**Kick-off: self-feeding handwriting machine**

Our dealers sell to charities, car showrooms and fundraising offices that send personal notes in hundreds. These customers want real ink from a real pen, and nobody standing there to change sheets. We will build a desktop pen plotter that feeds itself. Plan on 150 a year.

**What it must do**
- Write with ordinary pens, 8 to 12 mm thick and up to 50 g, at 100 mm/s. Pen force must be adjustable from 1 to 2.5 N.
- Lift the pen at least 4 mm, to pass envelope flaps.
- Take anything from an 80 x 130 mm note card to a US letter sheet (216 x 279 mm).
- Cover a field of at least 150 x 160 mm on a letter sheet.
- Hold a blank stack 90 mm high, weighing up to 6 kg, and collect the written pieces in a pile.
- Leave the writing in view and the sheet within reach.

**Where it stands**
- On an office desk: at most 850 wide, 750 deep and 400 mm high, with every moving part at its furthest.
- At most 45 kg, so that two people can lift it.
- 120 V mains through a standard IEC inlet, at most 150 W.

**Safety and service**
- Electrical safety to IEC 62368-1.
- A hand caught by the feeder must not be squeezed with more than 130 N.
- Dealers repair it on site with hand tools, so motors, boards and worn feed parts must come out separately.

**Cost**
Factory cost should stay under $3,500, including assembly.

**Shop and suppliers**
We have lathes, mills, grinding, gear cutting, sheet-metal work, welding and an assembly room. Regular suppliers do castings, plastic and rubber moulding, extrusions, printed parts, springs, circuit boards, heat treatment, plating and painting.

**Design reasoning**

**What the brief asks of the structure**

The heaviest load is the 6 kg stack (59 N). The finest job is the pen: about 1 N of drag at 100 mm/s, without visible play. Sizes are in mm.

**1. Feed the sheet across its short side**

Stack, writing place and written pile stand side by side. A letter sheet moves 216 along the feed, and the machine becomes 763 wide. Fed the long way, each of the three places grows by 63. That makes about 950, over the 850 limit.

**2. Raise the stack and pick from the top**

A bottom feeder would drag a sheet from under 59 N. With friction of 0.3 on both faces that takes 35 N. A top pick wheel needs only about 2 N on the stack. The stack therefore sinks into the base on a platform with 110 of travel. This puts the writing surface at 194 and leaves 206 above it for the head.

**3. Carry the platform from one side**

Four corner columns would fence in the stack. Two 12 mm columns behind a steel wall leave the front and right open for loading.
- Taken at the platform's middle, 142 from the columns, the stack gives 59 N x 0.142 m = 8.4 N m. With the platform's own weight I estimate 13 N m.
- If something holds down the far edge, 255 out, decision 4 lets 113 N act there. With the empty platform that makes about 33 N m, and over the 175 between the end bars it pulls the top bar with about 190 N. A 2.66 steel tie takes that to the front and back walls.
- Two S355 steel bars reach the platform through slots 8 wide. They are necked to 6 there, so that the slots can stay too narrow for a finger.
- The motor gives 0.2 N m at speed. Through a 2:1 belt and a Tr12x3 screw at 30% this lifts 0.2 x 2 x 0.94 x 2π/0.003 x 0.3 = 236 N. Stack and moving parts weigh 96 N. The screw locks itself, so no brake is needed.

**4. Limit the squeeze in the screw**

236 N is too much for a hand. The lift screw can slide in its bearings and stands on a spring of about 130 N. At half of its 2 mm stroke, near 150 N, a normally closed switch opens. The platform's own 37 N is part of that, so 113 N is left for the hand. Sliding aprons behind the skirts close the gap that would open over the shell.

**5. Write with a crossed five-bar linkage**

A gantry would put a beam over the line being written and carry a 281 g motor with it. Two driven arms of 182 and two light forearms keep the motors at the rear and the sheet open. The arms are 3.04 aluminium. Both are one piece, turned over for the left side.

**6. Shift the head for depth**

From a fixed head, a field 180 deep would need a reach of more than 400 from the shoulder. The links span 338. Longer arms would flex more, so the whole head slides 150 on two miniature guides. A Tr8x8 screw gives 0.2 x 2π/0.008 x 0.5 = 78 N, against a planned 50 N.

**7. Drive the shoulders by worms**

A stepper's full step is 1.8°, or 5.7 at the elbow if it drives the arm directly. A 40:1 worm and bronze sector bring this to 0.14.
- Available: 0.2 x 40 x 0.3 = 2.4 N m.
- Needed: up to 0.69 N m from the backlash spring and an estimated 0.26 for pen drag, together 0.95 N m.
- Without that spring, 0.04 of tooth play becomes 0.04 x 182/25.1 = 0.29 at the elbow, which would show in the writing.
- Each worm runs in two 626 bearings in a dowelled block. They take 2.4 N m / 25.1 mm = 96 N of thrust.

**8. Lift the pen through a third lever**

A motor on the pen holder would load the forearms. Instead an acetal cam presses the tail of a rocker, and a jointed lever carries the motion to the wrist. The elbows are spherical bearings, so the forearms can tilt. The cam moves the tail 1.4. At mid-field the pen rises 1.4 x 265/85 x 1.39 = 6.1. While writing, the cam is 1 mm clear of the tail, so the springs and the linkage's weight set the pen force. A thumb wheel adjusts the springs.

**9. Grip one margin of the sheet**

Three 16 mm rollers, 105.5 apart, hold the rear 11 of the sheet, so a 130 card is always in a nip. Sprung idlers, toed 3°, steer it to the rear guide. The pick wheel's rim runs at 27 x 16/28 = 15.4 against the separator's 16.4. The separator thus keeps the sheet taut, and one-way clutches let both overrun. A rubber pad holds back the second sheet.

**10. Fold the frame from sheet**

A 12.7 aluminium base plate of this outline weighs about 8.3 kg. The 3.04 steel pan weighs about 6 kg with its rims and gets its stiffness from welded walls of 1.9 and 2.66. Moulded covers lose on cost: a $30,000 tool would add $200 to each of the first 150 machines. The writing plate is bare stainless, because paper and pens would wear a coating.

**11. Buy and repeat**

All seven motors are the same 42 mm stepper, and base and head use the same drive board. This serves the cost aim and the dealers' stock. Guides, bearings, belts, clutches, sensors, display and the enclosed 150 W, 24 V supply are bought.

**12. Route the cables**

A flat cable in a rolling loop joins base and head. It is clamped on both sides and passes the frame through an edged window. No cable runs along the arms. The cover's leads have service loops, so it can lie beside the head while plugged in.

**Making, at 150 a year**
- Frame, covers, tray, platform: steel DC01, laser-cut, bent and powder-coated. Bends need inside radii near the sheet thickness, and flanges stop short of the corners.
- Links: aluminium, laser-cut or milled, anodised. Bearing seats are reamed or milled after cutting.
- Lift bars and bearing blocks: milled from bar, with related bores in one set-up. Rocker: milled, its pivot reamed in a jig.
- Shafts, hubs, spacers, collars: turned; running shafts are ground.
- Worms: 16MnCr5, case-hardened, journals ground. Sectors: phosphor bronze, hobbed on their bores.
- Cam, idlers, pick arm, end block: acetal, turned or milled.
- Springs: coiled. Boards: etched and soldered.

**Assembly**
1. Press in nuts and studs, weld and coat the frame; fit feet, bushes, supply and base board.
2. Fit feed motors, shift screw, roller belts, roller shafts and idlers.
3. Build the lift from the foot bar up, then add bars and platform.
4. Fit left wall, guides, cheeks, rear wall and rail covers.
5. Fit the writing plate, drop on the feed head, then fit decks and covers.
6. Build the pen mechanism on its plate on the bench, lower it into the head and close the cover.
7. Hang on the tray, clamp the pen and calibrate.

For service, the sensor hood and transport cover come off first. The feed head then lifts off its studs once its two nuts, cheek screw, drive belt and sensor are off, and the writing plate lifts out after two screws. The head cover comes off after two thumb screws and two hinge pins.

**Check against the brief**
- Size: met; 763 wide, 666 deep with the head fully back, 362 high over the lamp.
- Mass: met, 39 kg.
- Mains: met, 120 V through an IEC C14 inlet. Power: about 24 x 3.6 = 86 W for the motors and some 110 W from the mains; to be tested.
- Pens: met, 7 to 14 mm. Force: designed for 0.5 to 3 N; to be tested. A 50 g pen presses 0.038 x 9.81 = 0.37 N harder than the drawn one of 12 g, so its range starts near 0.9 N, still below the 1 N asked; the test must include such a pen.
- Speed: met. At the most stretched corner, 120°/s at the shoulder still gives over 200 mm/s along the forearm.
- Pen lift: met, about 5.5 at the rear corners of the field.
- Field: met, about 170 x 180 on a letter sheet.
- Media and stack: card and letter fit; 110 of stack height, 150 N of lift against 96, and a tray 158 high. Separation of all papers is to be tested.
- View and reach: met; the front of the plate is open.
- Squeeze: 113 N by calculation while the platform rises; the spring doesn't limit the force on the way down. There the motor's 236 N adds to the weight, so the 130 N is not met. Before release the lift must be changed so that the motor can't push the platform down and only the weight presses, 96 N at most, without a drop when the hand comes free. A lift nut that merely carries the platform isn't enough: it would run on down while a hand holds the platform up, and the platform would then fall after it. How the lift notices this and stops has to be worked out, and the model doesn't have it yet. To be tested both ways.
- Service: to be tested, above all reaching the motors in the base.
- IEC 62368-1: to be tested.
- Cost: not costed; parts and assembly hours have yet to be priced against the $3,500. Folded sheet, the common motor, the common board and the turned-over arm serve it.

**Trade-offs I accept**
- The sheet's guide wire lies 37 ahead of the guided edge, so a strip of about 40 stays unwritten along most of it.
- At the front of the field, 1 N of drag turns the sheet with about 0.21 N m. Two nips of 3 N hold little more, so heavy pen pressure needs a trial. This one stays open: before release the grip needed at 2.5 N of pen force must be worked out, and the idler leaves made stiffer to suit.
- The steppers run without encoders; a lost step shows until the next homing.
- There is no mushroom stop button. A rocker switch on the left of the head cuts power to all seven motors.

design.py (build123d, millimetres) builds the pieces and their assembly, and ends with product, the parts list, where each made piece names the folder of its shop programs. Its other words: bodies: what moves as one, the first standing still; joins: how the copies of a body hold; joints: a tree, each at 0 in the pose drawn; stops: copies that meet at the end of a range; loops: pins that close a linkage; couples: gears, screws, belts and cables; followers: pushed along until they touch; springs: their two ends; cables: drawn only; order: each copy with the way it comes from, and how far; show: about six seconds of the product at work; along: threaded on before the wire is fixed; yearly: how many are made in a year; spec: the ratings, loads, sizes and flows of such a product; drives: what moves each axis; tools: tool points with their payload. Part 1 of 6:

FILE: design.py
"""Self-feeding handwriting machine: crossed five-bar pen linkage on a shifting head, stack elevator, edge feed and catch tray."""

import math

from build123d import *


# Sheet gauges and their inside bend radii
COVER, PANEL, HEAVY, LINK, LEAF = 1.52, 1.9, 2.66, 3.04, 0.76
BEND = {COVER: 1.6, PANEL: 2, HEAVY: 2.7, LINK: 3.1, LEAF: 3.2}
COVER_FOLD, PANEL_FOLD, HEAVY_FOLD, PAN_FOLD = (BEND[t] + t for t in (COVER, PANEL, HEAVY, LINK))
CLEAR = {3: 3.4, 4: 4.5, 5: 5.5}
STANDOFF_HOLE, CLINCH_HOLE = {3: 4.2, 4: 7.1}, {3: 4.2, 4: 5.4, 6: 8.7}
BELT_SLOT, LINE_UP = 7, 1.5  # travel in the slots that let a belt pass its flanges and tighten it, or line up a lead screw
INSERT_D, INSERT_L = 5, 5  # M4 heat-set insert
LEAD_IN, PRESS, BEARING_FIT = 0.4, 0.02, 0.01

# Base. Its datum lies on the floor under the front left corner
BASE_W, BODY_W, BASE_D = 500, 266, 635
BASE_Z = 15  # height of the feet
TABLE_Z, BAY_Z, LEDGE_Z, COVER_Z, FENCE_Z = 194, 114, 187, 214, 224
PAN_Z, WALL_Z, DECK_Z = BASE_Z + LINK, TABLE_Z - PANEL, COVER_Z - COVER
SEAM_Y, GUIDE_Y = 234, 307
CROSS_Y = 424
GUIDE_BACK, CROSS_BACK = GUIDE_Y + PANEL, CROSS_Y + PANEL
FLANGE, PAN_RIM_Z, FLANGE_Z = 20, 33, (40, 160)
FEET = [(35, 35), (465, 35), (465, 275), (35, 612), (210, 615)]
WALL_SCREW_Z, WALL_SCREW_Y, REAR_SCREW_X = 26, (334, 476, 618), (40, 226)
LEFT_WALL_SCREWS, REAR_WALL_SCREWS = [(y, WALL_SCREW_Z) for y in WALL_SCREW_Y], [(x, WALL_SCREW_Z) for x in REAR_SCREW_X]
PLATE_SCREWS, PLATE_LEFT = [(x, 183) for x in (75, 205)], -11
PLATE_STUDS = [(18, 13), (255, 13)]
CLEAT_X = (90, 156)
PLUG_WELDS, FENCE_X, HEM, HEM_BEND = [(258, 120), (258, 168)], 326, 12, 1
DECK_X, DECK_SEAM_Y, COVER_Y = (11, 261.5), 422, 382
DECK_SCREW, DECK_SLIT_Y = (435, 198), 411
DECK_REAR_Z = 200
REAR_DECK_SCREWS = [(x, DECK_REAR_Z) for x in REAR_SCREW_X]
DECK_KNOBS = [(30, 415), (243, 398)]
COVER_RIGHT = BODY_W - PANEL + 32 + COVER
COVER_SCREW_LEFT, COVER_SCREW_RIGHT = (330, 199), (368, 180)
LIP_ROOT_Y, LIP_EDGE = 305.5, (289, 202)  # the lip stands high enough for a card to tip out from under it
HOOD_X, HOOD_Y, HOOD_Z = 332, (313, 377), (172, 216)
HOOD_STUDS = [(343, 180), (343, 202)]
WIRE_HOLE = 16
GUIDE_HOLES, CROSS_HOLES, SIDE_HOLE = [(170, 90), (188, 50)], [(170, 90), (195, 60)], (345, 172)

# Tray
TRAY_W, TRAY_D, TRAY_TOP, TRAY_LEAN = 252, 317, 175, 4
TRAY_Z = BASE_Z + PANEL
TRAY_OUT = (TRAY_TOP - BASE_Z) * math.tan(math.radians(TRAY_LEAN))
TAB_X, TAB_W = -149, 51
TAB_SCREWS = [(TAB_X + s * 15, 7) for s in (-1, 1)]
TRAY_STUDS = [(x, y) for x in (-50, 20) for y in (256, 296)]

# Head shift: MGN9H guides and a Tr8x8 screw
RAIL_Z, RAIL_W, RAIL_H, RAIL_PITCH, BLOCK_H, BLOCK_L = 171, 9, 6.5, 20, 10, 40
LEFT_RAIL, RIGHT_RAIL = 400, 250
LEFT_BLOCKS, RIGHT_BLOCKS = (470, 600), (542, 600)
BLOCK_HOLES = [(a, b) for a in (-8, 8) for b in (-7.5, 7.5)]
LEFT_RAIL_SCREWS = [(BASE_D - 10 - RAIL_PITCH * k, RAIL_Z) for k in (0, 3, 6, 10, 15, 19)]
RIGHT_RAIL_SCREWS = [(BASE_D - 10 - RAIL_PITCH * k, RAIL_Z) for k in (0, 6, 9, 11)]
LEFT_COVER_X, LEFT_COVER_Z, RIGHT_COVER_Z, SLOT_END_Y = PANEL - 18 - COVER, 154, 118, 310
LEFT_COVER_SCREWS = [(y, 145) for y in (GUIDE_Y + 12, CROSS_Y - 10, BASE_D - 12)]
RIGHT_COVER_SCREWS = [(y, 108) for y in (CROSS_Y - 10, BASE_D - 12)]
LEFT_COVER_POST = (273, 161)
SHIFT_X, SHIFT_Z, SHIFT_LEAD, SHIFT_RANGE = 236, 138, 8, (-135, 15)
NUT_Y, NUT_BRACKET_T, NUT_PCD, SHIFT_NUT_SEAT = 588, 12, 16, 10.3
NUT_BRACKET_SCREWS = [(NUT_Y + NUT_BRACKET_T / 2, SHIFT_Z + s * 7) for s in (-1, 1)]
FLAT_CABLE_Y, CABLE_CLAMP, CARRIER_X, CARRIER_Z, FIXED_CLAMP_Y = 576, (18, 10, 5), 253, 63, 500
CARRIER_CLAMP_Z, CHEEK_CLAMP_Z, FLOOR_CLAMP_X = (78, 110), (162, 198), (240, 150)
CABLE_SLOT, CHEEK_SLOT_Z, CHEEK_X = (22, 8), (SHIFT_Z, 187), (BODY_W + BLOCK_H, BODY_W + BLOCK_H + HEAVY)  # the cable passes the rail on the cheek's far side
CABLE_WINDOW_Y, CABLE_WINDOW_H, EDGING = 428, 17, 0.8
THRUST_D, THRUST_BORE, THRUST_W, THRUST_LIP, THRUST_BLOCK_T = 19, 6, 6, 15, 15.5  # 626 bearings of the shift screw and the worms
THRUST_SEAT, THRUST_JOURNAL = THRUST_D + BEARING_FIT, THRUST_BORE + 0.004  # H7 and k5
COUPLING_Z, COUPLING_SET_Z, DRIVEN_END = (14.5, 32.5), (18.5, 28.5), 24.5  # from the motor's face

# Feed
CARD = (216, 140, 0.3)
ROLLER_D, ROLLER_PITCH, ENTRY_X, SHAFT_D, BUSH_D = 16, 105.5, 236, 4.98, 7
ROLLER_X = [ENTRY_X - ROLLER_PITCH * k for k in (2, 1, 0)]
ROLLER_Z = TABLE_Z + 0.15 - ROLLER_D / 2
UPPER_Z = ROLLER_Z + ROLLER_D
TYRE_D, TYRE_W, TYRE_Y = 16.4, 10, GUIDE_Y - 11.3  # a 16 mm tyre stretched on its hub
FOAM_D = 17  # the upper entry tyre is its own spring: 4 N on thin paper, 6 N on a card, 10 N on a folded one
SEPARATOR_X, SEPARATOR_HUB_D, SEPARATOR_W = 260, 13.5, 9
PICK_D, PICK_Y, PICK_W = 27, 244, 14
STACK_TOP = TABLE_Z + 0.8  # the top sheets clear the plate's edge; the pad holds back all but the first
PICK_Z = STACK_TOP - 0.05 + PICK_D / 2
PICK_CENTRES = 37.7  # for a 120-2GT belt on 16 and 28 teeth
PICK_X = SEPARATOR_X + math.sqrt(PICK_CENTRES**2 - (PICK_Z - UPPER_Z) ** 2)
CLUTCH_D, CLUTCH_W, CLUTCH_BORE = 11, 5.4, 4.95  # the bore is the circle under its sprung rollers
FEED_AXES = [(ENTRY_X, UPPER_Z), (SEPARATOR_X, UPPER_Z), (PICK_X, PICK_Z)]
FEED_X, FEED_Y, FEED_Z, OVER_STACK_Z = (223, 314), 279.5, (196, 228), 198
FEED_INSIDE, FEED_BACK = FEED_Y + 2 * PANEL, GUIDE_BACK + PANEL
HOUSING_STUDS, CHEEK_SCREW = [(278, 183), (306, 183)], (212.5, 205)
CHEEK_STUDS, SHORT_STUD = [(249, 219), (281, 219)], (264, 219)
END_BLOCK_SCREWS, END_BLOCK_REBATE, GUARD_SCREW = [(310.3, 205), (310.3, 218)], 4, (319.6, 208)
ROD_AT, ROD_D, ROD_TIP_Y, ROD_HUB_L, ROD_THREAD = (273.5, 206), 5, 11, 15, 8
ROD_HUB_D, ROD_COLLAR = 17, (19, 3)
WIRE_D, WIRE_DIP, WIRE_LEGS, WIRE_START, WIRE_BEND = 3, 5, (82, 117), 3.5, 30
WIRE_Z, WIRE_SET_X, ROD_SET = 10, 5.7, Plane((0, 0, 6), z_dir=Vector(0, -1, 0).rotate(Axis.Z, 35))
HUB_L, HUB_D = 23, 11
UPPER_HUB_Y, LOWER_HUB_Y = FEED_INSIDE + 0.3, GUIDE_Y - 1.1 - HUB_L
PULLEY_D, PULLEY_L, NARROW_PULLEY_L, BELT_T = {16: 9.7, 20: 12.2, 28: 17.3, 40: 25}, 16, 14, 1.1  # 2 mm pitch
BELT_PLANE, BELT_CENTRES, SEPARATOR_CENTRES = PULLEY_L - 4.5, 69.7, 120
CLIP_Y = GUIDE_Y + 4.1
ROLLER_BELT_Y = (CROSS_Y - 9.5, CROSS_Y - 26)  # both run between the shafts' bushes
REDUCTION_BELT_Y, SEPARATOR_BELT_Y, PICK_BELT_Y = CROSS_Y + 10.5, FEED_BACK + 5.6, UPPER_HUB_Y + NARROW_PULLEY_L - 4.5
BELT_SAG = 7.3  # by which a tensioner takes up the 1 mm that a roller belt is too long; its slot gives 0.3 to 2.2
TENSIONER_DROP = PULLEY_D[20] / 2 + BELT_T + THRUST_D / 2 - BELT_SAG
TENSIONERS = [(x + ROLLER_PITCH / 2, ROLLER_Z - TENSIONER_DROP) for x in ROLLER_X[1::-1]]
FEED_MOTOR = (ROLLER_X[1], ROLLER_Z - BELT_CENTRES)
PICK_MOTOR_SHIFT = 38
PICK_MOTOR = (SEPARATOR_X - PICK_MOTOR_SHIFT, UPPER_Z - math.sqrt(SEPARATOR_CENTRES**2 - PICK_MOTOR_SHIFT**2))
IDLER_D, IDLER_TOE, IDLER_EAR = 9, 3, 10.5  # the idlers are toed so that they steer the sheet to the rear guide
IDLER_Y, IDLER_Z, IDLER_END = TYRE_Y + TYRE_W / 2, TABLE_Z + CARD[2] + IDLER_D / 2, TYRE_W / 2 + 0.15
IDLER_AXIS = Vector(0, 1, 0).rotate(Axis.Z, -IDLER_TOE)
LEAF_Z, LEAF_W, LEAF_SCREW_Z = 206, 18, 197.3
LEAF_ROOT_X = (CROSS_Y - IDLER_Y) * math.tan(math.radians(IDLER_TOE))
LEAF_SCREW_X = (-5, 5)
LEAF_SET, LEAF_TURN, IDLER_LAND, IDLER_CROWN = 6, 8.7, 4, 0.15  # the root is bent further by the set; pressed back to height, the tip turns by more
PAD_X, PAD_Y, PAD_T, PAD_PLAY = (SEPARATOR_X - 5, SEPARATOR_X + 3), (293, GUIDE_Y - 0.7), 1.5, 0.6
PAD_Z = UPPER_Z - TYRE_D / 2 - PAD_T + 0.05
PAD_PIVOT, PAD_POST, PAD_LEVER_T, PAD_LEDGE_Z, PAD_SPRING_AT = (272, 186.5), 14, 9, 180, (257.5, 297)
PAD_DROP = round(math.degrees((PAD_PIVOT[1] - PAD_LEVER_T / 2 - PAD_LEDGE_Z) / (GUIDE_Y - HEAVY_FOLD - PAD_PIVOT[0])), 1)
PAD_SPRING = dict(wire=0.4, outer=5, active_coils=8, free_length=17.3, fitted_length=9.5)  # 2 N at the nip
PAPER_SENSORS = [((211, 300), (1, 0)), ((12, 296), (0, 1))]  # each window, and the way to it from its stud

# Pick arm: it swings on the guide rod inside the feed housing, and lays the wheel on the stack. All of it
PICK_ARM_L = math.dist(ROD_AT, (PICK_X, PICK_Z))
PICK_ARM_RISE = math.degrees(math.atan2(PICK_Z - ROD_AT[1], PICK_X - ROD_AT[0]))
PICK_ARM_T, PICK_ARM_Y, PICK_ARM_BORE, PICK_RANGE = 9.5, (FEED_INSIDE + 0.2, GUIDE_BACK - 0.2), 5.1, (-3, 7)
PICK_SPRING_AT, PICK_SPRING_SINK = (7.5, 302.5), 2
PICK_BELT_WAY, PICK_WEB = 8, (3.5, 2.5)  # in the belt's plane the web begins so far beyond the rod, and stands so high over it
PICK_SPRING = dict(wire=0.6, outer=6.6, active_coils=10, free_length=25.5, fitted_length=16.3)  # with the wheel's own weight, 2 N on the stack

# Elevator
PLATFORM_X, PLATFORM_Y, PLATFORM_Z, SKIRT_Z = (269, 494), (5.2, 305), 181.5, 119
LIFT_X, LIFT_Y, COLUMN_D, COLUMN_SPAN, CARRIAGE_W = 239, 154, 12, 108, 42
COLUMNS = [(0, s * COLUMN_SPAN / 2) for s in (-1, 1)]
BAR_L, BAR_T, BAR_WEB, FOOT_BAR_T = 140, 12.7, 5, 9.5
ARM_Y, ARM_W, ARM_END_X = (LIFT_Y - 100, LIFT_Y + 100), 15.875, 470
ARM_Z = PLATFORM_Z - HEAVY - ARM_W
CARRIAGE_Z, TOP_BAR_Z, FOOT_BAR_Z = ARM_Z - BAR_T, WALL_Z - BAR_T, BASE_Z - FOOT_BAR_T
ARM_REBATE, ARM_SCREW_X, PLATFORM_SCREW_X = (-20, 30), (-12, 12), (284, 440)
ARM_NECK, ARM_NECK_W, LIFT_SLOT = (22, ARM_REBATE[1]), 6, 8  # the arms pass the bulkhead in slots that take no finger
BAR_SCREW_Y, FOOT_BAR_SCREWS, LIFT_NUT_PCD = (-58, 0, 58), [(x, y) for y in (28, -28) for x in (-11, 11)], 26
TOP_BAR_SCREWS = [(LIFT_Y + y, TOP_BAR_Z + BAR_T / 2) for y in BAR_SCREW_Y]
TIE_X, TIE_LUG_X, TIE_LUG_L, TIE_SCREW_SINK, TIE_SCREWS = (173, 195), 215, 118, 6, [(-33, -45), (-33, 45)]
BUSHING_D, BUSHING_L, ELEVATOR_NUT_SEAT = 21, 57, 18.1  # LM12LUU and Tr12 flange nut
BUSHING_SEAT, COLUMN_SEAT = BUSHING_D + 0.03, COLUMN_D + 0.03
ELEVATOR_LEAD, ELEVATOR_RANGE, MOTOR_PILLAR = 3, (-96.5, 13.5), 34
BUSHING_Z = (BASE_Z + WALL_Z - BAR_WEB - sum(ELEVATOR_RANGE) - BUSHING_L) / 2  # the bushings meet the bars 2.5 beyond each limit
LIFT_MOTOR_X, LIFT_PULLEY_Z = LIFT_X - BELT_CENTRES, 47
LIFT_BELT_Z = LIFT_PULLEY_Z - NARROW_PULLEY_L + PULLEY_L - BELT_PLANE
BACK_STOP_Y, BACK_STOP_Z = (72, 236), 168

# The elevator's safeguards, all of them
LIMIT_Y, LIMIT_FLAG, LIMIT_VANE_SCREWS = 30, (CARRIAGE_Z - 20, CARRIAGE_Z - 8), [(y, CARRIAGE_Z + BAR_T / 2) for y in (66, 78)]
LIMIT_BEAMS = [(LIMIT_Y, edge + end) for edge, end in zip(LIMIT_FLAG, ELEVATOR_RANGE)]
HEIGHT_SENSOR, LEAD_CHANNEL = (127, 186), (6.35, 8)  # every card stack that misses the pick wheel passes this window
OVERLOAD_SPRING = dict(wire=2, outer=17, active_coils=3, free_length=23.8, fitted_length=15.5)  # 134 N, against 96 N of platform and full stack
OVERLOAD_Z, OVERLOAD_STROKE = LIFT_PULLEY_Z - NARROW_PULLEY_L - OVERLOAD_SPRING["fitted_length"], 2
TRIP_AT, TRIP_T, TRIP_SCREWS = (-4, 16.3, 7.5), 5.3, [(-6.5, 0), (6.5, 0)]  # the overload switch opens at half the stroke: 150 N
APRON_X, APRON_Y, APRON_Z, APRON_PLAY = (269.5, 487.5), (8.5, 299.5), (96.5, 153.5), 0.2  # at the top of the range they reach 4 into the shell
APRON_STUD_Z, APRON_STUD_INSET, APRON_TRAVEL, APRON_COLLAR_D, WELD_FLANGE = 144.5, 35, 22.1, 6, 0.8
BUFFER_T, PLATFORM_BUFFERS = 1.5, [*[(x, PLATFORM_Y[0] + HEAVY) for x in (305, 452)], *[(PLATFORM_X[1] - HEAVY, y) for y in ARM_Y]]

# Head. Its datum is the middle of the front face's lower edge
HEAD = Pos(122.5, 455, 217)
HEAD_W, HEAD_D, HEAD_FRONT, HEAD_REAR = 315, 193, 107, 138
SLOPE = math.atan2(HEAD_REAR - HEAD_FRONT, HEAD_D)
TOP = Plane((0, 0, HEAD_FRONT), x_dir=(1, 0, 0), z_dir=(0, -math.sin(SLOPE), math.cos(SLOPE)))
ARM_SLOT, LEVER_WINDOW = (172, 21), (30, 57)
SCREEN, SCREEN_AT, OVERLAY, OVERLAY_AT, OVERLAY_T = (105, 60), (1, 86.5), (134, 124), (1, 85), 0.3
SCREEN_POSTS = [(SCREEN_AT[0] + a, SCREEN_AT[1] + b) for a in (-64, 64) for b in (-34, 34)]
KEY, KEYS = (17, 16), [(SCREEN_AT[0] + 24 * k, 37.5) for k in range(-2, 3)]
LAMP_AT, USB_A_AT, USB_B_AT, SWITCH_AT, BUZZER_HOLE = (-130, 170), (34, 86.5), (14, 92), (164, 81), (165, 41)
HINGE_Y, HINGE_L, HINGE_LEAF, HINGE_T, HINGE_PIN_D = (42, 165), 25, 19, 1, 3
KNUCKLE_D, HINGE_PIN = HINGE_PIN_D + 2 * HINGE_T, (-HINGE_PIN_D / 2 - 0.3, HINGE_PIN_D / 2)
HINGE_SCREWS, THUMB_SCREWS = [(14, -7), (14, 7)], [(y, 10) for y in HINGE_Y]
CHEEK_SCREWS_LEFT = [(1, y) for y in (470, 540, 606)]
CHEEK_SCREWS_RIGHT = [(BODY_W - 1, y) for y in (535, 606)]
PLATE_Z, PLATE_T = 22, 6.35
PLATE_TOP = PLATE_Z + PLATE_T
PLATE_POSTS = [(-93.5, 11), (93.5, 11), (-34, 95), (73, 145)]

# Pen linkage, in the head's coordinates
SHOULDER_X, SHOULDER_Y = 42, 35
ARM_L, ARM_BOW, ARM_WIDTH, ARM_ANGLE, SHOULDER_RANGE = 182, 17.5, 15, 46, (-42, 28)
RIGHT_FOREARM, LEFT_FOREARM, LIFT_ARM, LIFT_FOREARM = 136, 130, 131, 131
PEN_REACH, PEN_ANGLE, PEN_D, PEN_L, HOLDER_ANGLE = 40, -55, 10.5, 142, 49
LOW_ARM_Z, ARM_FLANGE_T, ARM_PILOT, ARM_PCD = 4.5, 7, 11, 18
HIGH_ARM_Z = LOW_ARM_Z + LINK + ARM_FLANGE_T
BALL_D, BALL_OUT, BALL_W = 8, 12, 5  # GE4C spherical plain bearing
BALL_SEAT = BALL_OUT - 0.03
LEFT_POST, RIGHT_POST = 4, 10  # clinch standoffs in the arms' ends
LEFT_ELBOW_Z, RIGHT_ELBOW_Z = LOW_ARM_Z + LEFT_POST + BALL_W / 2, HIGH_ARM_Z + RIGHT_POST + BALL_W / 2
LEFT_FOREARM_Z = LEFT_ELBOW_Z - LINK / 2
SHIM = 0.5
WRIST_Z = LEFT_FOREARM_Z + LINK + SHIM
WRIST_BOSS, STRIP_T, ELBOW_BLOCK_T, BLOCK_SCREW_X, BLOCK_DOWEL_X = 9, 3, 9, 36, 22
ELBOW_BLOCK_Z = WRIST_Z + WRIST_BOSS
HOLDER_Z, HOLDER_FOOT, HOLDER_SCREW_BACK, THUMB_Z = (-13.5, 13.5), 5, 14, (9, -9)
SLEEVE_L, LIFT_SPACER, LIFT_HALF, HALF_SCREW_X, PEG_X, PEG_D = 14.5, 3.5, 8, 16, 110, 4.4
WRIST_BALL_Z = WRIST_Z + 8 + SLEEVE_L + BALL_W / 2
LOW_BAR_Z = WRIST_BALL_Z - LINK / 2
LIFT_ARM_Z = LOW_BAR_Z + LINK + LIFT_SPACER
HIGH_BAR_Z = LIFT_ARM_Z + 5 + LIFT_SPACER
LIFT_ARM_TOP = HIGH_BAR_Z + LINK + LIFT_SPACER + 5
ROCKER_X, LIFT_SHOULDER_Y = 3.5, -11
ROCKER_Y, ROCKER_W, ROCKER_H, CAM_Y, PRESSURE_Y = 75, 20, 12, 160, 15
ROCKER_TOP = HIGH_BAR_Z + LINK
ROCKER_Z = ROCKER_TOP - ROCKER_H / 2
ROCKER_PIN_D, ROCKER_PIN_L, ROCKER_PIN_SEAT, ROCKER_JOURNAL = 5, 40, 12, 4.96  # the journals keep their play in bushes that close as they are pressed in
CAM_D, CAM_THROW, CAM_PLAY, KEEPER_PLAY = 18.2, 1.2, 1, 0.4  # with the pen on the paper the cam is clear of its fork; at 3 N the links' flex takes 0.7 of the play
CAM_L, CAM_START, CAM_VANE_R = 21.5, 7, 29.5
CAM_VANE_SCREWS = [(CAM_THROW, s * 6) for s in (-1, 1)]
PEN_SETTING = round(math.degrees(math.acos(1 - CAM_PLAY / CAM_THROW)))  # the cam's angle for a change of pen: it holds the linkage at writing height
KEEPER_SCREWS = [(0, CAM_Y - ROCKER_Y - y) for y in (22, 32)]
MOTOR_Z = ROCKER_TOP + CAM_PLAY + CAM_D / 2 - CAM_THROW
POST_T, POST_W, POST_SCREW_Y = 9.525, 25.4, (-8, 8)
POST_X = [ROCKER_X + s * (ROCKER_W / 2 + 1.1 + POST_T / 2) for s in (-1, 1)]
PRESSURE_SPRING = dict(wire=0.9, outer=8, active_coils=8, free_length=22, fitted_length=18)
WHEEL_D, WHEEL_T, WHEEL_TRAVEL, BALANCE_SINK = 28, 4, 3, 5  # the thumb wheel in the lever's window sets the pen's force from 0.5 to 3 N
BALANCE_Z, BALANCE_TOP = PLATE_TOP + WHEEL_TRAVEL + WHEEL_T, ROCKER_TOP - ROCKER_H + BALANCE_SINK
BALANCE_SPRING = dict(wire=0.6, outer=6.6, active_coils=8, free_length=17, fitted_length=round(BALANCE_TOP - BALANCE_Z, 2))  # takes half the linkage's weight off the pen

# Shoulder drive, all of it
WORM_MODULE, SECTOR_TEETH, WORM_D, SECTOR_W, SECTOR_SPAN, SECTOR_BACKLASH = 1.25, 40, 15, 8, 63, 0.04
SECTOR_POST, POST_ANGLE, SECTOR_TURN, SPACER_FOOT, SHORT_SPACER = 20, 65, ARM_ANGLE - 45, 5.5, 10.7
WORM_HELIX = math.degrees(math.asin(WORM_MODULE / WORM_D))
WORM_LEAD = math.pi * WORM_MODULE / math.cos(math.radians(WORM_HELIX))
SECTOR_R = WORM_LEAD * SECTOR_TEETH / (2 * math.pi)
WORM_X = SHOULDER_X + SECTOR_R + WORM_D / 2
WORM_L, WORM_NECK, WORM_REACH, WORM_TIP = 20, 9, 62, 0.87
WORM_PHASE = -WORM_LEAD * (180 - SECTOR_TEETH * SECTOR_TURN) / 360  # where the groove crosses the side of the flat
WORM_ENDS, WORM_BLOCK_W, WORM_BLOCK_GAP = (-26, 28), 24, 36  # from the worm's middle to its bearings' outer faces
WORM_BLOCK_SCREWS, WORM_BLOCK_DOWELS, WORM_CAP_SCREWS = (-20, 20), (-12, 12), [(0, -13), (0, 13)]
SHOULDER_VANE_R, SHOULDER_VANE_SPAN, SHOULDER_BEAM = 33, SHOULDER_RANGE[1] + 5, 30
HOUSING_L, HOUSING_LIP, HOUSING_PILOT, HOUSING_PCD, HOUSING_FLANGE = 31, 2, 27, 35, 4
BEARING_GAP = HOUSING_L - HOUSING_LIP - 14
JOURNAL_D = 7.99  # slides in a 608 bearing
SECTOR_BOSS = MOTOR_Z - SECTOR_W / 2 - PLATE_Z - HOUSING_L
SECTOR_TOP = MOTOR_Z + SECTOR_W / 2
SPRING_Z, SPRING_WIRE = 8.5, 1.4
SPRING_HOOK = (BUSH_D + SPRING_WIRE) / 2  # each hook bears on the far side of a bush, which turns on its post
SPRING_SPAN = 2 * (SHOULDER_X + SECTOR_POST * math.cos(math.radians(POST_ANGLE - SECTOR_TURN)) + SPRING_HOOK)
# Both lengths are from the wire of one hook to that of the other. With 9 N of initial tension it pulls 32 N as drawn and 39 N at most: 0.58 and 0.69 N m on a sector, against 0.26 for 1 N of pen drag
BACKLASH_SPRING = dict(wire=SPRING_WIRE, outer=12, active_coils=42, free_length=80, fitted_length=round(SPRING_SPAN, 1))
BRACKET_HOLES = [(-15, -20), (15, -20)]
MOTOR_SIZE, MOTOR_L, MOTOR_THREAD, MOTOR_HOLES = 42.3, 40, 4.5, [(a, b) for a in (-15.5, 15.5) for b in (-15.5, 15.5)]  # NEMA 17

# Electrics, all of it
BOARD, BOARD_T, BOARD_POST = (136, 78), 1.6, 10
BOARD_HOLES = [(a * (BOARD[0] / 2 - 4.5), b * (BOARD[1] / 2 - 4.5)) for a in (-1, 1) for b in (-1, 1)]
BASE_BOARD, HEAD_BOARD = Pos(180, 530, BASE_Z) * Rot(Z=-90), Pos(-82.5, 147, 0)
SOCKETS = {**{f"motor {k + 1}": (-52 + 23.5 * k, 32) for k in range(4)}, **{f"sensor {k + 1}": (-53 + 11 * k, -33) for k in range(8)},
           "supply": (50, 31), "head link": (55, -3), "base link": (63, -3), "display": (36.5, -33), "lamp": (49, -33), "switch": (33, 32)}
SUPPLY, SUPPLY_AT, SUPPLY_HOLES = (97, 159, 30), (64, 518), [(0, -39), (0, 39)]
INLET_AT, INLET_SCREWS = (60, 90), [(0, -20), (0, 20)]
PAN_EARTHS, REAR_EARTH, LEFT_EARTH = [(125, 612), (150, 615)], (104, 50), (606, 125)
SENSOR_T, SENSOR_REACH, SENSOR_WINDOW = 6.2, 10, 4.5
HEIGHT_SCREW = (HEIGHT_SENSOR[0] - SENSOR_REACH, HEIGHT_SENSOR[1])
SHIFT_SENSOR = (623, 163)  # the steel body of the rear right guide block covers it from 8 behind the drawn place to the rear stop
FORK_T, FORK_BASE, FORK_FOOT, FORK_BEAM, FORK_SCREWS = 7, 28, 2.5, 8.2, [(-10.5, 0), (10.5, 0)]  # slotted optical switches
PICK_SENSOR, PICK_SENSOR_DROP = (PICK_X, PICK_Z + SHAFT_D / 2), 13.5  # the pick shaft's end enters the beam as the stack reaches its height, and stays in it up to the arm's stop
PICK_SENSOR_STUDS = [(PICK_X + u, PICK_SENSOR[1] - PICK_SENSOR_DROP) for u, _ in FORK_SCREWS]
SENSOR_BRACKET_SCREWS = [(-4, 11), (4, 11)]

UP, DOWN, RIGHT, LEFT, REAR, FRONT = (0, 0, 1), (0, 0, -1), (1, 0, 0), (-1, 0, 0), (0, 1, 0), (0, -1, 0)
CUT = Mode.SUBTRACT


# Features. Across X a sketch is drawn in (y, z), across Y in (x, z), across Z in (x, y)
def sketch_plane(axis, level):
    """The plane across an axis (or over another plane) at a level, and the way in which levels rise."""
    if isinstance(axis, Plane):
        return axis.offset(level), axis.z_dir
    return {"X": (Plane.YZ.offset(level), RIGHT), "Y": (Plane.XZ.offset(-level), REAR), "Z": (Plane.XY.offset(level), UP)}[axis]


def outline(plane, corners):
    """A closed sketch through corners (u, v) or (u, v, radius)."""
    with BuildSketch(plane) as sketch:
        Polygon(*[c[:2] for c in corners], align=None)
        for u, v, radius in (c for c in corners if len(c) == 3):
            fillet(sketch.vertices().sort_by_distance((u, v, 0))[0], radius)
    return sketch.sketch


def prism(axis, span, corners, mode=Mode.ADD):
    plane, way = sketch_plane(axis, span[0])
    extrude(outline(plane, corners), span[1] - span[0], dir=way, mode=mode)


def block(x, y, z, mode=Mode.ADD):
    prism("Z", z, [(x[0], y[0]), (x[1], y[0]), (x[1], y[1]), (x[0], y[1])], mode)


def pads(axis, span, size, places, radius=0, mode=Mode.ADD):
    """Rectangles of one size, with round corners."""
    plane, way = sketch_plane(axis, span[0])
    with BuildSketch(plane) as sketch:
        with Locations(*places):
            RectangleRounded(*size, radius) if radius else Rectangle(*size)
    extrude(sketch.sketch, span[1] - span[0], dir=way, mode=mode)


def bosses(axis, span, d, places=((0, 0),), mode=Mode.ADD):
    plane, way = sketch_plane(axis, span[0])
    with BuildSketch(plane) as sketch:
        with Locations(*places):
            Circle(d / 2)
    extrude(sketch.sketch, span[1] - span[0], dir=way, mode=mode)


def holes(axis, span, d, places=((0, 0),)):
    bosses(axis, span, d, places, CUT)


def slots(axis, span, d, travel, places, angle=0):
    plane, way = sketch_plane(axis, span[0])
    with BuildSketch(plane) as sketch:
        with Locations(*places):
            SlotCenterToCenter(travel, d, angle)
    extrude(sketch.sketch, span[1] - span[0], dir=way, mode=CUT)


def countersinks(axis, level, into, d, places=((0, 0),)):
    """90 degree cones, d across at the face; into is +1 or -1 along the axis."""
    plane, way = sketch_plane(axis, level)
    for place in places:
        with Locations(Plane(plane.from_local_coords(place), z_dir=Vector(way) * into)):
            Cone(d / 2, 0.5, d / 2 - 0.5, align=(Align.CENTER, Align.CENTER, Align.MIN), mode=CUT)


def seats(level, depth, d, places=((0, 0),)):
    """Bores along Z with a lead-in, from a face; depth is negative downward."""
    holes("Z", (level, level + depth), d, places)
    countersinks("Z", level, math.copysign(1, depth), d + 2 * LEAD_IN, places)


def folded(axis, span, path, t):
    """Sheet bent along a path, lying to the path's left (to its right if t is negative)."""
    points = [Vector(*p) for p in path]
    runs = [(b - a).normalized() for a, b in zip(points, points[1:])]
    near, far = [], []
    for point, before, after in zip(points, runs[:1] + runs, runs + runs[-1:]):
        mitre = Vector(-before.Y - after.Y, before.X + after.X) * (t / (1 + before.dot(after)))
        turn, inside = before.cross(after).Z * t, BEND[abs(t)]
        radii = [(), ()] if abs(turn) < 1e-6 else [(inside + abs(t),), (inside,)][:: 1 if turn > 0 else -1]
        near.append((point.X, point.Y, *radii[0]))
        far.append((point.X + mitre.X, point.Y + mitre.Y, *radii[1]))
    prism(axis, span, near + far[::-1])


def turned(corners, mode=Mode.ADD):
    """A solid of revolution about Z through corners (radius, z)."""
    revolve(outline(Plane.XZ, corners), Axis.Z, mode=mode)


def chamfered(d, z0, z1, edge=LEAD_IN):
    """Corners of a cylinder whose two edges are broken."""
    return [(d / 2 - edge, z0), (d / 2, z0 + edge), (d / 2, z1 - edge), (d / 2 - edge, z1)]


def bore(d, z0, z1, edge=0.3):
    """Corners of a through bore with lead-ins, from the top down."""
    return [(d / 2 + edge, z1), (d / 2, z1 - edge), (d / 2, z0 + edge), (d / 2 + edge, z0)]


def link(plane, discs, corners=()):
    """A sketch of discs (x, radius) along X, joined by a body whose upper half runs through corners."""
    with BuildSketch(plane) as sketch:
        for x, radius in discs:
            with Locations((x, 0)):
                Circle(radius)
        add(outline(Plane.XY, [*corners, *[(c[0], -c[1], *c[2:]) for c in corners[::-1]]]))
    return sketch.sketch


def circle_of(count, d, start=0, centre=(0, 0)):
    angles = [math.radians(start + 360 * k / count) for k in range(count)]
    return [(centre[0] + d / 2 * math.cos(a), centre[1] + d / 2 * math.sin(a)) for a in angles]


def about(centre, places):
    return [(centre[0] + u, centre[1] + v) for u, v in places]


def tooth_gap(plane, module, teeth, backlash):
    """The room between two involute teeth of 20 degrees, about the plane's X."""
    pitch, pressure = module * teeth / 2, math.radians(20)
    base, root, tip = pitch * math.cos(pressure), pitch - 1.25 * module, pitch + 1.2 * module
    involute = lambda r: math.tan(a := math.acos(min(base / r, 1))) - a
    half = lambda r: (math.pi * module / 2 + backlash) / (2 * pitch) + involute(r) - involute(pitch)
    point = lambda r, side: (r * math.cos(half(r)), side * r * math.sin(half(r)))
    start = max(base, root + 0.05)
    with BuildSketch(plane) as sketch:
        with BuildLine():
            for side in (1, -1):
                Spline(*[point(start + (tip - start) * k / 5, side) for k in range(6)])
            Polyline(point(start, 1), point(root, 1), point(root, -1), point(start, -1))
            Line(point(tip, 1), point(tip, -1))
        make_face()
    return sketch.sketch


def seat(x, y, z, way=UP, across=None):
    """The place of a part whose own Z points one way and whose X points across."""
    return Location(Plane((x, y, z), x_dir=across or (REAR if way[0] else RIGHT), z_dir=way))


def aimed(start, end, z):
    return Pos(*start, z) * Rot(Z=math.degrees(math.atan2(end[1] - start[1], end[0] - start[0])))


def knee(a, reach_a, b, reach_b):
    """Where two links from a and b meet, to the right of the line from a to b."""
    span = math.dist(a, b)
    angle = math.atan2(b[1] - a[1], b[0] - a[0]) - math.acos((reach_a**2 + span**2 - reach_b**2) / (2 * reach_a * span))
    return a[0] + reach_a * math.cos(angle), a[1] + reach_a * math.sin(angle)


def in_head(places):
    return [(x - HEAD.position.X, y - HEAD.position.Y) for x, y in places]


def spot(place, *local):
    """A point of a placed part, in the coordinates in which it is placed."""
    return tuple(round(v, 3) for v in (place * Pos(*local)).position)


# The linkage in its drawn pose. The arms cross: the right arm's shaft is the left one
SHOULDERS = [(-SHOULDER_X, SHOULDER_Y), (SHOULDER_X, SHOULDER_Y)]
RIGHT_ELBOW = (ARM_L * math.sin(math.radians(ARM_ANGLE)) - SHOULDER_X, SHOULDER_Y - ARM_L * math.cos(math.radians(ARM_ANGLE)))
LEFT_ELBOW = (-RIGHT_ELBOW[0], RIGHT_ELBOW[1])
WRIST = knee(LEFT_ELBOW, LEFT_FOREARM, RIGHT_ELBOW, RIGHT_FOREARM)
LIFT_SHOULDER = (ROCKER_X, LIFT_SHOULDER_Y)
LIFT_ELBOW = knee(LIFT_SHOULDER, LIFT_ARM, WRIST, LIFT_FOREARM)
PEN_AT = circle_of(1, 2 * PEN_REACH, PEN_ANGLE - HOLDER_ANGLE)[0]
HOLDER_SCREW = circle_of(1, 2 * HOLDER_SCREW_BACK, 180 - HOLDER_ANGLE)[0]
WORM_MOTORS = [seat(s * WORM_X, SHOULDER_Y + WORM_REACH, MOTOR_Z, FRONT) for s in (-1, 1)]
CAM_MOTOR = seat(ROCKER_X + ROCKER_W / 2 + 7, CAM_Y, MOTOR_Z, LEFT, FRONT)
HEAD_MOTORS = [*WORM_MOTORS, CAM_MOTOR]
MOTOR_BRACKETS = [*[motor * Pos(Z=HEAVY) * Rot(Y=180) for motor in WORM_MOTORS], CAM_MOTOR]
BRACKET_SCREWS = [spot(bracket, u, 0, w)[:2] for bracket in MOTOR_BRACKETS for u, w in BRACKET_HOLES]
BLOCK_SCREWS, BLOCK_DOWELS = ([(s * WORM_X, SHOULDER_Y + y) for s in (-1, 1) for y in places] for places in (WORM_BLOCK_SCREWS, WORM_BLOCK_DOWELS))
HOUSING_SCREWS = [p for centre in SHOULDERS for p in circle_of(3, HOUSING_PCD, 90, centre)]
POST_SCREWS = [(x, ROCKER_Y + y) for x in POST_X for y in POST_SCREW_Y]
SENSOR_BRACKETS = [(x, y + SHOULDER_BEAM + FORK_BEAM) for x, y in SHOULDERS]
SENSOR_FEET = [p for centre in SENSOR_BRACKETS for p in about(centre, SENSOR_BRACKET_SCREWS)]
CAM_SENSOR = spot(CAM_MOTOR, 0, 0, CAM_START + CAM_L + COVER / 2)[:2]
VANE_Z = SECTOR_TOP + COVER / 2
SECTOR_POST_AT = circle_of(1, 2 * SECTOR_POST, POST_ANGLE)[0]
PICK_ARM = Pos(ROD_AT[0], 0, ROD_AT[1]) * Rot(Y=-PICK_ARM_RISE)
PICK_SPRING_STUD = spot(PICK_ARM, *PICK_SPRING_AT, PICK_ARM_T / 2 - PICK_SPRING_SINK)[:2]


# Base frame
def make_pan():
    """It has no rim in the bay, where the platform's skirts come down; there its edge is stitch-welded to the shell."""
    left, right, front, rear, z = PANEL, BASE_W - PANEL, PANEL, BASE_D - PANEL, (BASE_Z, PAN_Z)
    x0, y0, y1, bay_end = left + PAN_FOLD, front + PAN_FOLD, rear - PAN_FOLD, GUIDE_Y + FLANGE
    with BuildPart() as part:
        prism("Z", z, [(x0, y0), (BODY_W, y0), (BODY_W, front), (right, front, 3), (right, bay_end, 3), (BODY_W, bay_end, 3), (BODY_W, y1), (x0, y1)])
        folded("Y", (y0 + 1, y1 - 1), [(left, PAN_RIM_Z), (left, BASE_Z), (x0 + 5, BASE_Z)], LINK)
        folded("X", (x0 + 1, BODY_W - 8), [(front, PAN_RIM_Z), (front, BASE_Z), (y0 + 5, BASE_Z)], LINK)
        folded("X", (x0 + 1, BODY_W - 8), [(y1 - 5, BASE_Z), (rear, BASE_Z), (rear, PAN_RIM_Z)], LINK)
        holes("X", (0, x0), CLINCH_HOLE[4], LEFT_WALL_SCREWS)
        holes("Y", (y1, BASE_D), CLINCH_HOLE[4], REAR_WALL_SCREWS)
        holes("Z", z, CLINCH_HOLE[6], FEET)
        holes("Z", z, 4, TRAY_STUDS[2:] + PAN_EARTHS)
        slots("Z", z, CLEAR[4], LINE_UP, about((LIFT_X, LIFT_Y), FOOT_BAR_SCREWS))
        holes("Z", z, BUSHING_D + 2 * LINE_UP, about((LIFT_X, LIFT_Y), COLUMNS))
        holes("Z", z, OVERLOAD_SPRING["outer"] + 2 * LINE_UP, [(LIFT_X, LIFT_Y)])
        holes("Z", z, CLEAR[3], about(SUPPLY_AT, SUPPLY_HOLES))
        slots("Z", z, CLEAR[3], BELT_SLOT, about((LIFT_MOTOR_X, LIFT_Y), MOTOR_HOLES))
        holes("Z", z, STANDOFF_HOLE[3], [spot(BASE_BOARD, *p)[:2] for p in BOARD_HOLES])
    return part.part


def make_front_shell():
    with BuildPart() as part:
        folded("Z", (BASE_Z, WALL_Z), [(0, SEAM_Y), (0, 0), (BASE_W, 0), (BASE_W, GUIDE_Y)], PANEL)
        block((BODY_W + 4, BASE_W), (0, GUIDE_Y), (BAY_Z, WALL_Z), CUT)
        pads("Y", (0, PANEL), (CLEAR[4], 24), about((0, 9), PLATE_SCREWS), 2, CUT)  # open at the top, so that the plate lifts out
        block((0, PANEL), (13, 15), (162, WALL_Z), CUT)
        holes("Y", (0, PANEL), 3, PLUG_WELDS)
    return part.part


def make_bulkhead():
    """Wall between the elevator's mechanism and the bay; its face guides the stack's leading edge."""
    x, y0, y1, z0, z1 = (BODY_W - HEAVY, BODY_W), PANEL + HEAVY_FOLD, GUIDE_Y - HEAVY_FOLD, PAN_Z + HEAVY_FOLD, WALL_Z - HEAVY_FOLD
    inner, step, ledge = BODY_W - FLANGE, PAD_Y[0] - 10, PAD_LEDGE_Z - HEAVY_FOLD
    with BuildPart() as part:
        prism("X", x, [(y0, z0), (y1, z0), (y1, ledge), (step, ledge), (step, WALL_Z), (ARM_Y[0], WALL_Z), (ARM_Y[0], z1), (y0, z1)])
        folded("Y", (12, GUIDE_Y - 10), [(x[0], z0 + 5), (x[0], PAN_Z), (BODY_W + FLANGE, PAN_Z)], HEAVY)
        folded("Z", (FLANGE_Z[0], PLUG_WELDS[1][1] + 5), [(inner, PANEL), (BODY_W, PANEL), (BODY_W, y0 + 5)], HEAVY)
        folded("Z", FLANGE_Z, [(BODY_W, y1 - 5), (BODY_W, GUIDE_Y), (inner, GUIDE_Y)], HEAVY)
        for span, top in (((y0, ARM_Y[0] - 9), WALL_Z), ((step + 3, y1), PAD_LEDGE_Z)):
            folded("Y", span, [(BODY_W, top - 10), (BODY_W, top), (inner + 1, top)], HEAVY)
        low = ARM_Z + ELEVATOR_RANGE[0] - 5
        pads("X", x, (LIFT_SLOT, 200), [(y, low + 100) for y in ARM_Y], 3, CUT)
        screws = [*TOP_BAR_SCREWS, HEIGHT_SCREW]
        holes("X", x, CLEAR[3], screws)
        countersinks("X", BODY_W, -1, 6.8, screws)
        holes("X", x, SENSOR_WINDOW, [HEIGHT_SENSOR])
        holes("X", x, 3, [p for beam in LIMIT_BEAMS for p in about(beam, FORK_SCREWS)])
        holes("X", x, STANDOFF_HOLE[3], [PAD_PIVOT])
        holes("Z", (z1, WALL_Z), CLEAR[3], PLATE_STUDS[1:])
    return part.part

def make_top_tie():
    """Angle from the front shell to the back wall, which takes the platform's overturning moment from the elevator's top bar.."""
    (left, right), top, half = TIE_X, TOP_BAR_Z, TIE_LUG_L / 2
    rib, root = left - HEAVY_FOLD - 1, half + TIE_LUG_X - right
    with BuildPart() as part:
        folded("X", TIE_X, [(GUIDE_Y, top - 40), (GUIDE_Y, top), (PANEL, top), (PANEL, top - 40)], HEAVY)
        folded("Y", (FLANGE, GUIDE_Y - FLANGE), [(left + 5, top), (rib, top), (rib, top - 16)], HEAVY)
        prism("Z", (top - HEAVY, top), [(right, LIFT_Y - root), (TIE_LUG_X, LIFT_Y - half, 5), (TIE_LUG_X, LIFT_Y + half, 5), (right, LIFT_Y + root)])
        holes("Z", (top - HEAVY, top), CLINCH_HOLE[4], about((LIFT_X, LIFT_Y), TIE_SCREWS))
    return part.part


def make_back_wall():
    """Guide for the sheet's rear edge, front bearing plate of the rollers and hemmed fence of the stack."""
    y, x0, z0, ear = (GUIDE_Y, GUIDE_BACK), PANEL + PANEL_FOLD, PAN_Z + PANEL_FOLD, DECK_X[0] + COVER
    fence, hem_y, hem_z = (FENCE_X, BASE_W), GUIDE_BACK + HEM_BEND, FENCE_Z - PANEL - HEM_BEND
    with BuildPart() as part:
        bosses("X", fence, 2 * (HEM_BEND + PANEL), [(hem_y, hem_z)])
        holes("X", fence, 2 * HEM_BEND, [(hem_y, hem_z)])
        split(bisect_by=Plane.XY.offset(hem_z))
        block(fence, (hem_y + HEM_BEND, hem_y + HEM_BEND + PANEL), (FENCE_Z - HEM, hem_z))
        prism("Y", y, [(9, z0), (BASE_W, z0), (BASE_W, hem_z), (FENCE_X, hem_z), (FENCE_X, 197), (220, 197), (220, 212), (205, 212), (205, 206),
                       (ear + PANEL_FOLD, 206), (ear + PANEL_FOLD, 182), (x0, 182), (x0, 35), (9, 35)])
        folded("X", (10, BASE_W - 8), [(GUIDE_Y, z0 + 5), (GUIDE_Y, PAN_Z), (GUIDE_Y + FLANGE, PAN_Z)], PANEL)
        folded("Z", FLANGE_Z, [(PANEL, GUIDE_Y + FLANGE), (PANEL, GUIDE_Y), (x0 + 5, GUIDE_Y)], PANEL)
        folded("Z", (191, 206), [(ear, COVER_SCREW_LEFT[0] + 7), (ear, GUIDE_Y), (ear + 9, GUIDE_Y)], PANEL)
        pads("Y", y, (8, 20), [(x + 0.4, IDLER_Z + 6) for x in ROLLER_X[:2]], 3, CUT)
        holes("Y", y, BUSH_D, [(x, ROLLER_Z) for x in ROLLER_X])
        holes("Y", y, 4, HOUSING_STUDS)
        holes("Y", y, CLINCH_HOLE[3], [CHEEK_SCREW])
        holes("Y", y, 3, HOOD_STUDS)
        slots("Y", y, 22.3, BELT_SLOT, [PICK_MOTOR], 90)
        slots("Y", y, CLEAR[3], BELT_SLOT, about(PICK_MOTOR, MOTOR_HOLES), 90)
        holes("Y", y, WIRE_HOLE, GUIDE_HOLES)
        holes("X", (0, x0), CLINCH_HOLE[4], LEFT_COVER_SCREWS[:1])
        holes("X", (ear, ear + PANEL), CLINCH_HOLE[3], [COVER_SCREW_LEFT])
    return part.part


def make_cleat():
    """Angle under the writing plate's rear edge."""
    with BuildPart() as part:
        folded("X", (-15, 15), [(0, -22), (0, 0), (-18, 0)], PANEL)
    return part.part


def make_right_wall():
    x, y0, z0 = (BODY_W - PANEL, BODY_W), GUIDE_BACK + PANEL_FOLD, PAN_Z + PANEL_FOLD
    with BuildPart() as part:
        block(x, (y0, BASE_D), (z0, LEDGE_Z))
        folded("Y", (GUIDE_Y + FLANGE + 4, BASE_D - 10), [(BODY_W - FLANGE, PAN_Z), (BODY_W, PAN_Z), (BODY_W, z0 + 5)], PANEL)
        folded("Z", FLANGE_Z, [(BODY_W - FLANGE, GUIDE_BACK), (BODY_W, GUIDE_BACK), (BODY_W, y0 + 5)], PANEL)
        front, rear = NUT_Y + SHIFT_RANGE[0], NUT_Y + NUT_BRACKET_T + SHIFT_RANGE[1]
        pads("X", x, (rear - front, 27), [((front + rear) / 2, SHIFT_Z)], 1, CUT)  # its ends stop the nut bracket while the blocks are on their rails
        pads("X", x, (2 * (front - CABLE_WINDOW_Y), CABLE_WINDOW_H), [(front, SHIFT_Z)], 4, CUT)  # way of the flat cable, which ends 6 short of its edging
        holes("X", x, CLINCH_HOLE[3], RIGHT_RAIL_SCREWS)
        holes("X", x, 3, [(SHIFT_SENSOR[0] - SENSOR_REACH, SHIFT_SENSOR[1])])
        holes("X", x, SENSOR_WINDOW, [SHIFT_SENSOR])
        holes("X", x, CLEAR[4], RIGHT_COVER_SCREWS)
        holes("X", x, STANDOFF_HOLE[3], [COVER_SCREW_RIGHT])
        holes("X", x, WIRE_HOLE, [SIDE_HOLE])
    return part.part


def make_cross_wall():
    """Rear bearing plate of the rollers."""
    y, z0, top = (CROSS_Y, CROSS_BACK), PAN_Z + PANEL_FOLD, DECK_Z - COVER
    left, right, ears = PANEL, BODY_W - PANEL, (DECK_X[0] + COVER, DECK_X[1] - COVER)
    x0, x1, e0, e1 = left + PANEL_FOLD, right - PANEL_FOLD, ears[0] + PANEL_FOLD, ears[1] - PANEL_FOLD
    shift, front = (SHIFT_X, SHIFT_Z), CROSS_BACK - FLANGE
    with BuildPart() as part:
        prism("Y", y, [(9, z0), (x1, z0), (x1, 182), (e1, 182), (e1, top - PANEL_FOLD), (e0, top - PANEL_FOLD), (e0, 182), (x0, 182), (x0, 35), (9, 35)])
        folded("X", (10, BODY_W - FLANGE - 3), [(front, PAN_Z), (CROSS_BACK, PAN_Z), (CROSS_BACK, z0 + 5)], PANEL)
        folded("Z", FLANGE_Z, [(right, front), (right, CROSS_BACK), (left, CROSS_BACK), (left, front)], PANEL)
        folded("X", (e0 + 1, e1 - 1), [(CROSS_BACK, top - 9), (CROSS_BACK, top), (388, top)], PANEL)
        folded("Z", (191, 205), [(ears[0], DECK_SCREW[0] + 8), (ears[0], CROSS_Y), (e0 + 5, CROSS_Y)], PANEL)
        folded("Z", (191, 205), [(e1 - 5, CROSS_Y), (ears[1], CROSS_Y), (ears[1], DECK_SCREW[0] + 8)], PANEL)
        holes("Y", y, BUSH_D, [(x, ROLLER_Z) for x in ROLLER_X])
        holes("Y", y, THRUST_LIP, [shift])
        slots("Y", y, CLEAR[3], LINE_UP, about(shift, MOTOR_HOLES))
        slots("Y", y, 22.3, BELT_SLOT, [FEED_MOTOR], 90)
        slots("Y", y, CLEAR[3], BELT_SLOT, about(FEED_MOTOR, MOTOR_HOLES), 90)
        slots("Y", y, CLEAR[3], BELT_SLOT, TENSIONERS, 90)
        holes("Y", y, CLEAR[3], [(x + LEAF_ROOT_X + u, LEAF_SCREW_Z) for x in ROLLER_X[:2] for u in LEAF_SCREW_X])
        holes("Y", y, WIRE_HOLE, CROSS_HOLES)
        holes("X", (0, x0), CLINCH_HOLE[4], LEFT_COVER_SCREWS[1:2])
        holes("X", (x1, BODY_W), CLINCH_HOLE[4], RIGHT_COVER_SCREWS[:1])
        holes("X", (0, BODY_W), CLINCH_HOLE[4], [DECK_SCREW])
        holes("Z", (top - PANEL, top), CLINCH_HOLE[4], DECK_KNOBS)
    return part.part


def make_left_wall():
    x, z1 = (0, PANEL), LEDGE_Z - PANEL_FOLD
    with BuildPart() as part:
        block(x, (SEAM_Y + 0.6, BASE_D), (BASE_Z, z1))
        folded("Y", (GUIDE_Y + 4, BASE_D - 3), [(14, LEDGE_Z), (0, LEDGE_Z), (0, z1 - 5)], PANEL)
        holes("X", x, CLEAR[4], LEFT_WALL_SCREWS + LEFT_COVER_SCREWS)
        holes("X", x, CLINCH_HOLE[3], LEFT_RAIL_SCREWS)
        holes("X", x, 4, [LEFT_EARTH])
        holes("X", x, STANDOFF_HOLE[3], [LEFT_COVER_POST])
        pads("X", x, (3, 14), [(311, 30)], 1, CUT)
    return part.part


def make_rear_wall():
    """With the mains inlet and the supply's vents.."""
    y, left, right, front = (BASE_D - PANEL, BASE_D), PANEL, BODY_W - PANEL, BASE_D - FLANGE
    x0, x1, top = left + PANEL_FOLD, right - PANEL_FOLD, DECK_Z - COVER_FOLD
    with BuildPart() as part:
        prism("Y", y, [(x0, BASE_Z), (x1, BASE_Z), (x1, LEDGE_Z), (DECK_X[1] - 4, LEDGE_Z), (DECK_X[1] - 4, top), (DECK_X[0] + 4, top), (DECK_X[0] + 4, LEDGE_Z), (x0, LEDGE_Z)])
        folded("Z", FLANGE_Z, [(x0 + 5, BASE_D), (left, BASE_D), (left, front)], PANEL)
        folded("Z", (FLANGE_Z[0], RIGHT_COVER_Z), [(right, front), (right, BASE_D), (x1 - 5, BASE_D)], PANEL)
        holes("Y", y, CLEAR[4], REAR_WALL_SCREWS)
        holes("Y", y, CLINCH_HOLE[4], REAR_DECK_SCREWS)
        holes("Y", y, 4, [REAR_EARTH])
        holes("X", (0, x0), CLINCH_HOLE[4], LEFT_COVER_SCREWS[2:])
        holes("X", (x1, BODY_W), CLINCH_HOLE[4], RIGHT_COVER_SCREWS[1:])
        pads("Y", y, (47.5, 27.5), [INLET_AT], 1, CUT)  # IEC C14 module with fuse and switch
        holes("Y", y, CLINCH_HOLE[3], about(INLET_AT, INLET_SCREWS))
        pads("Y", y, (4, 36), [(125 + 10 * k, z) for k in range(10) for z in (70, 150)], 1.9, CUT)
    return part.part
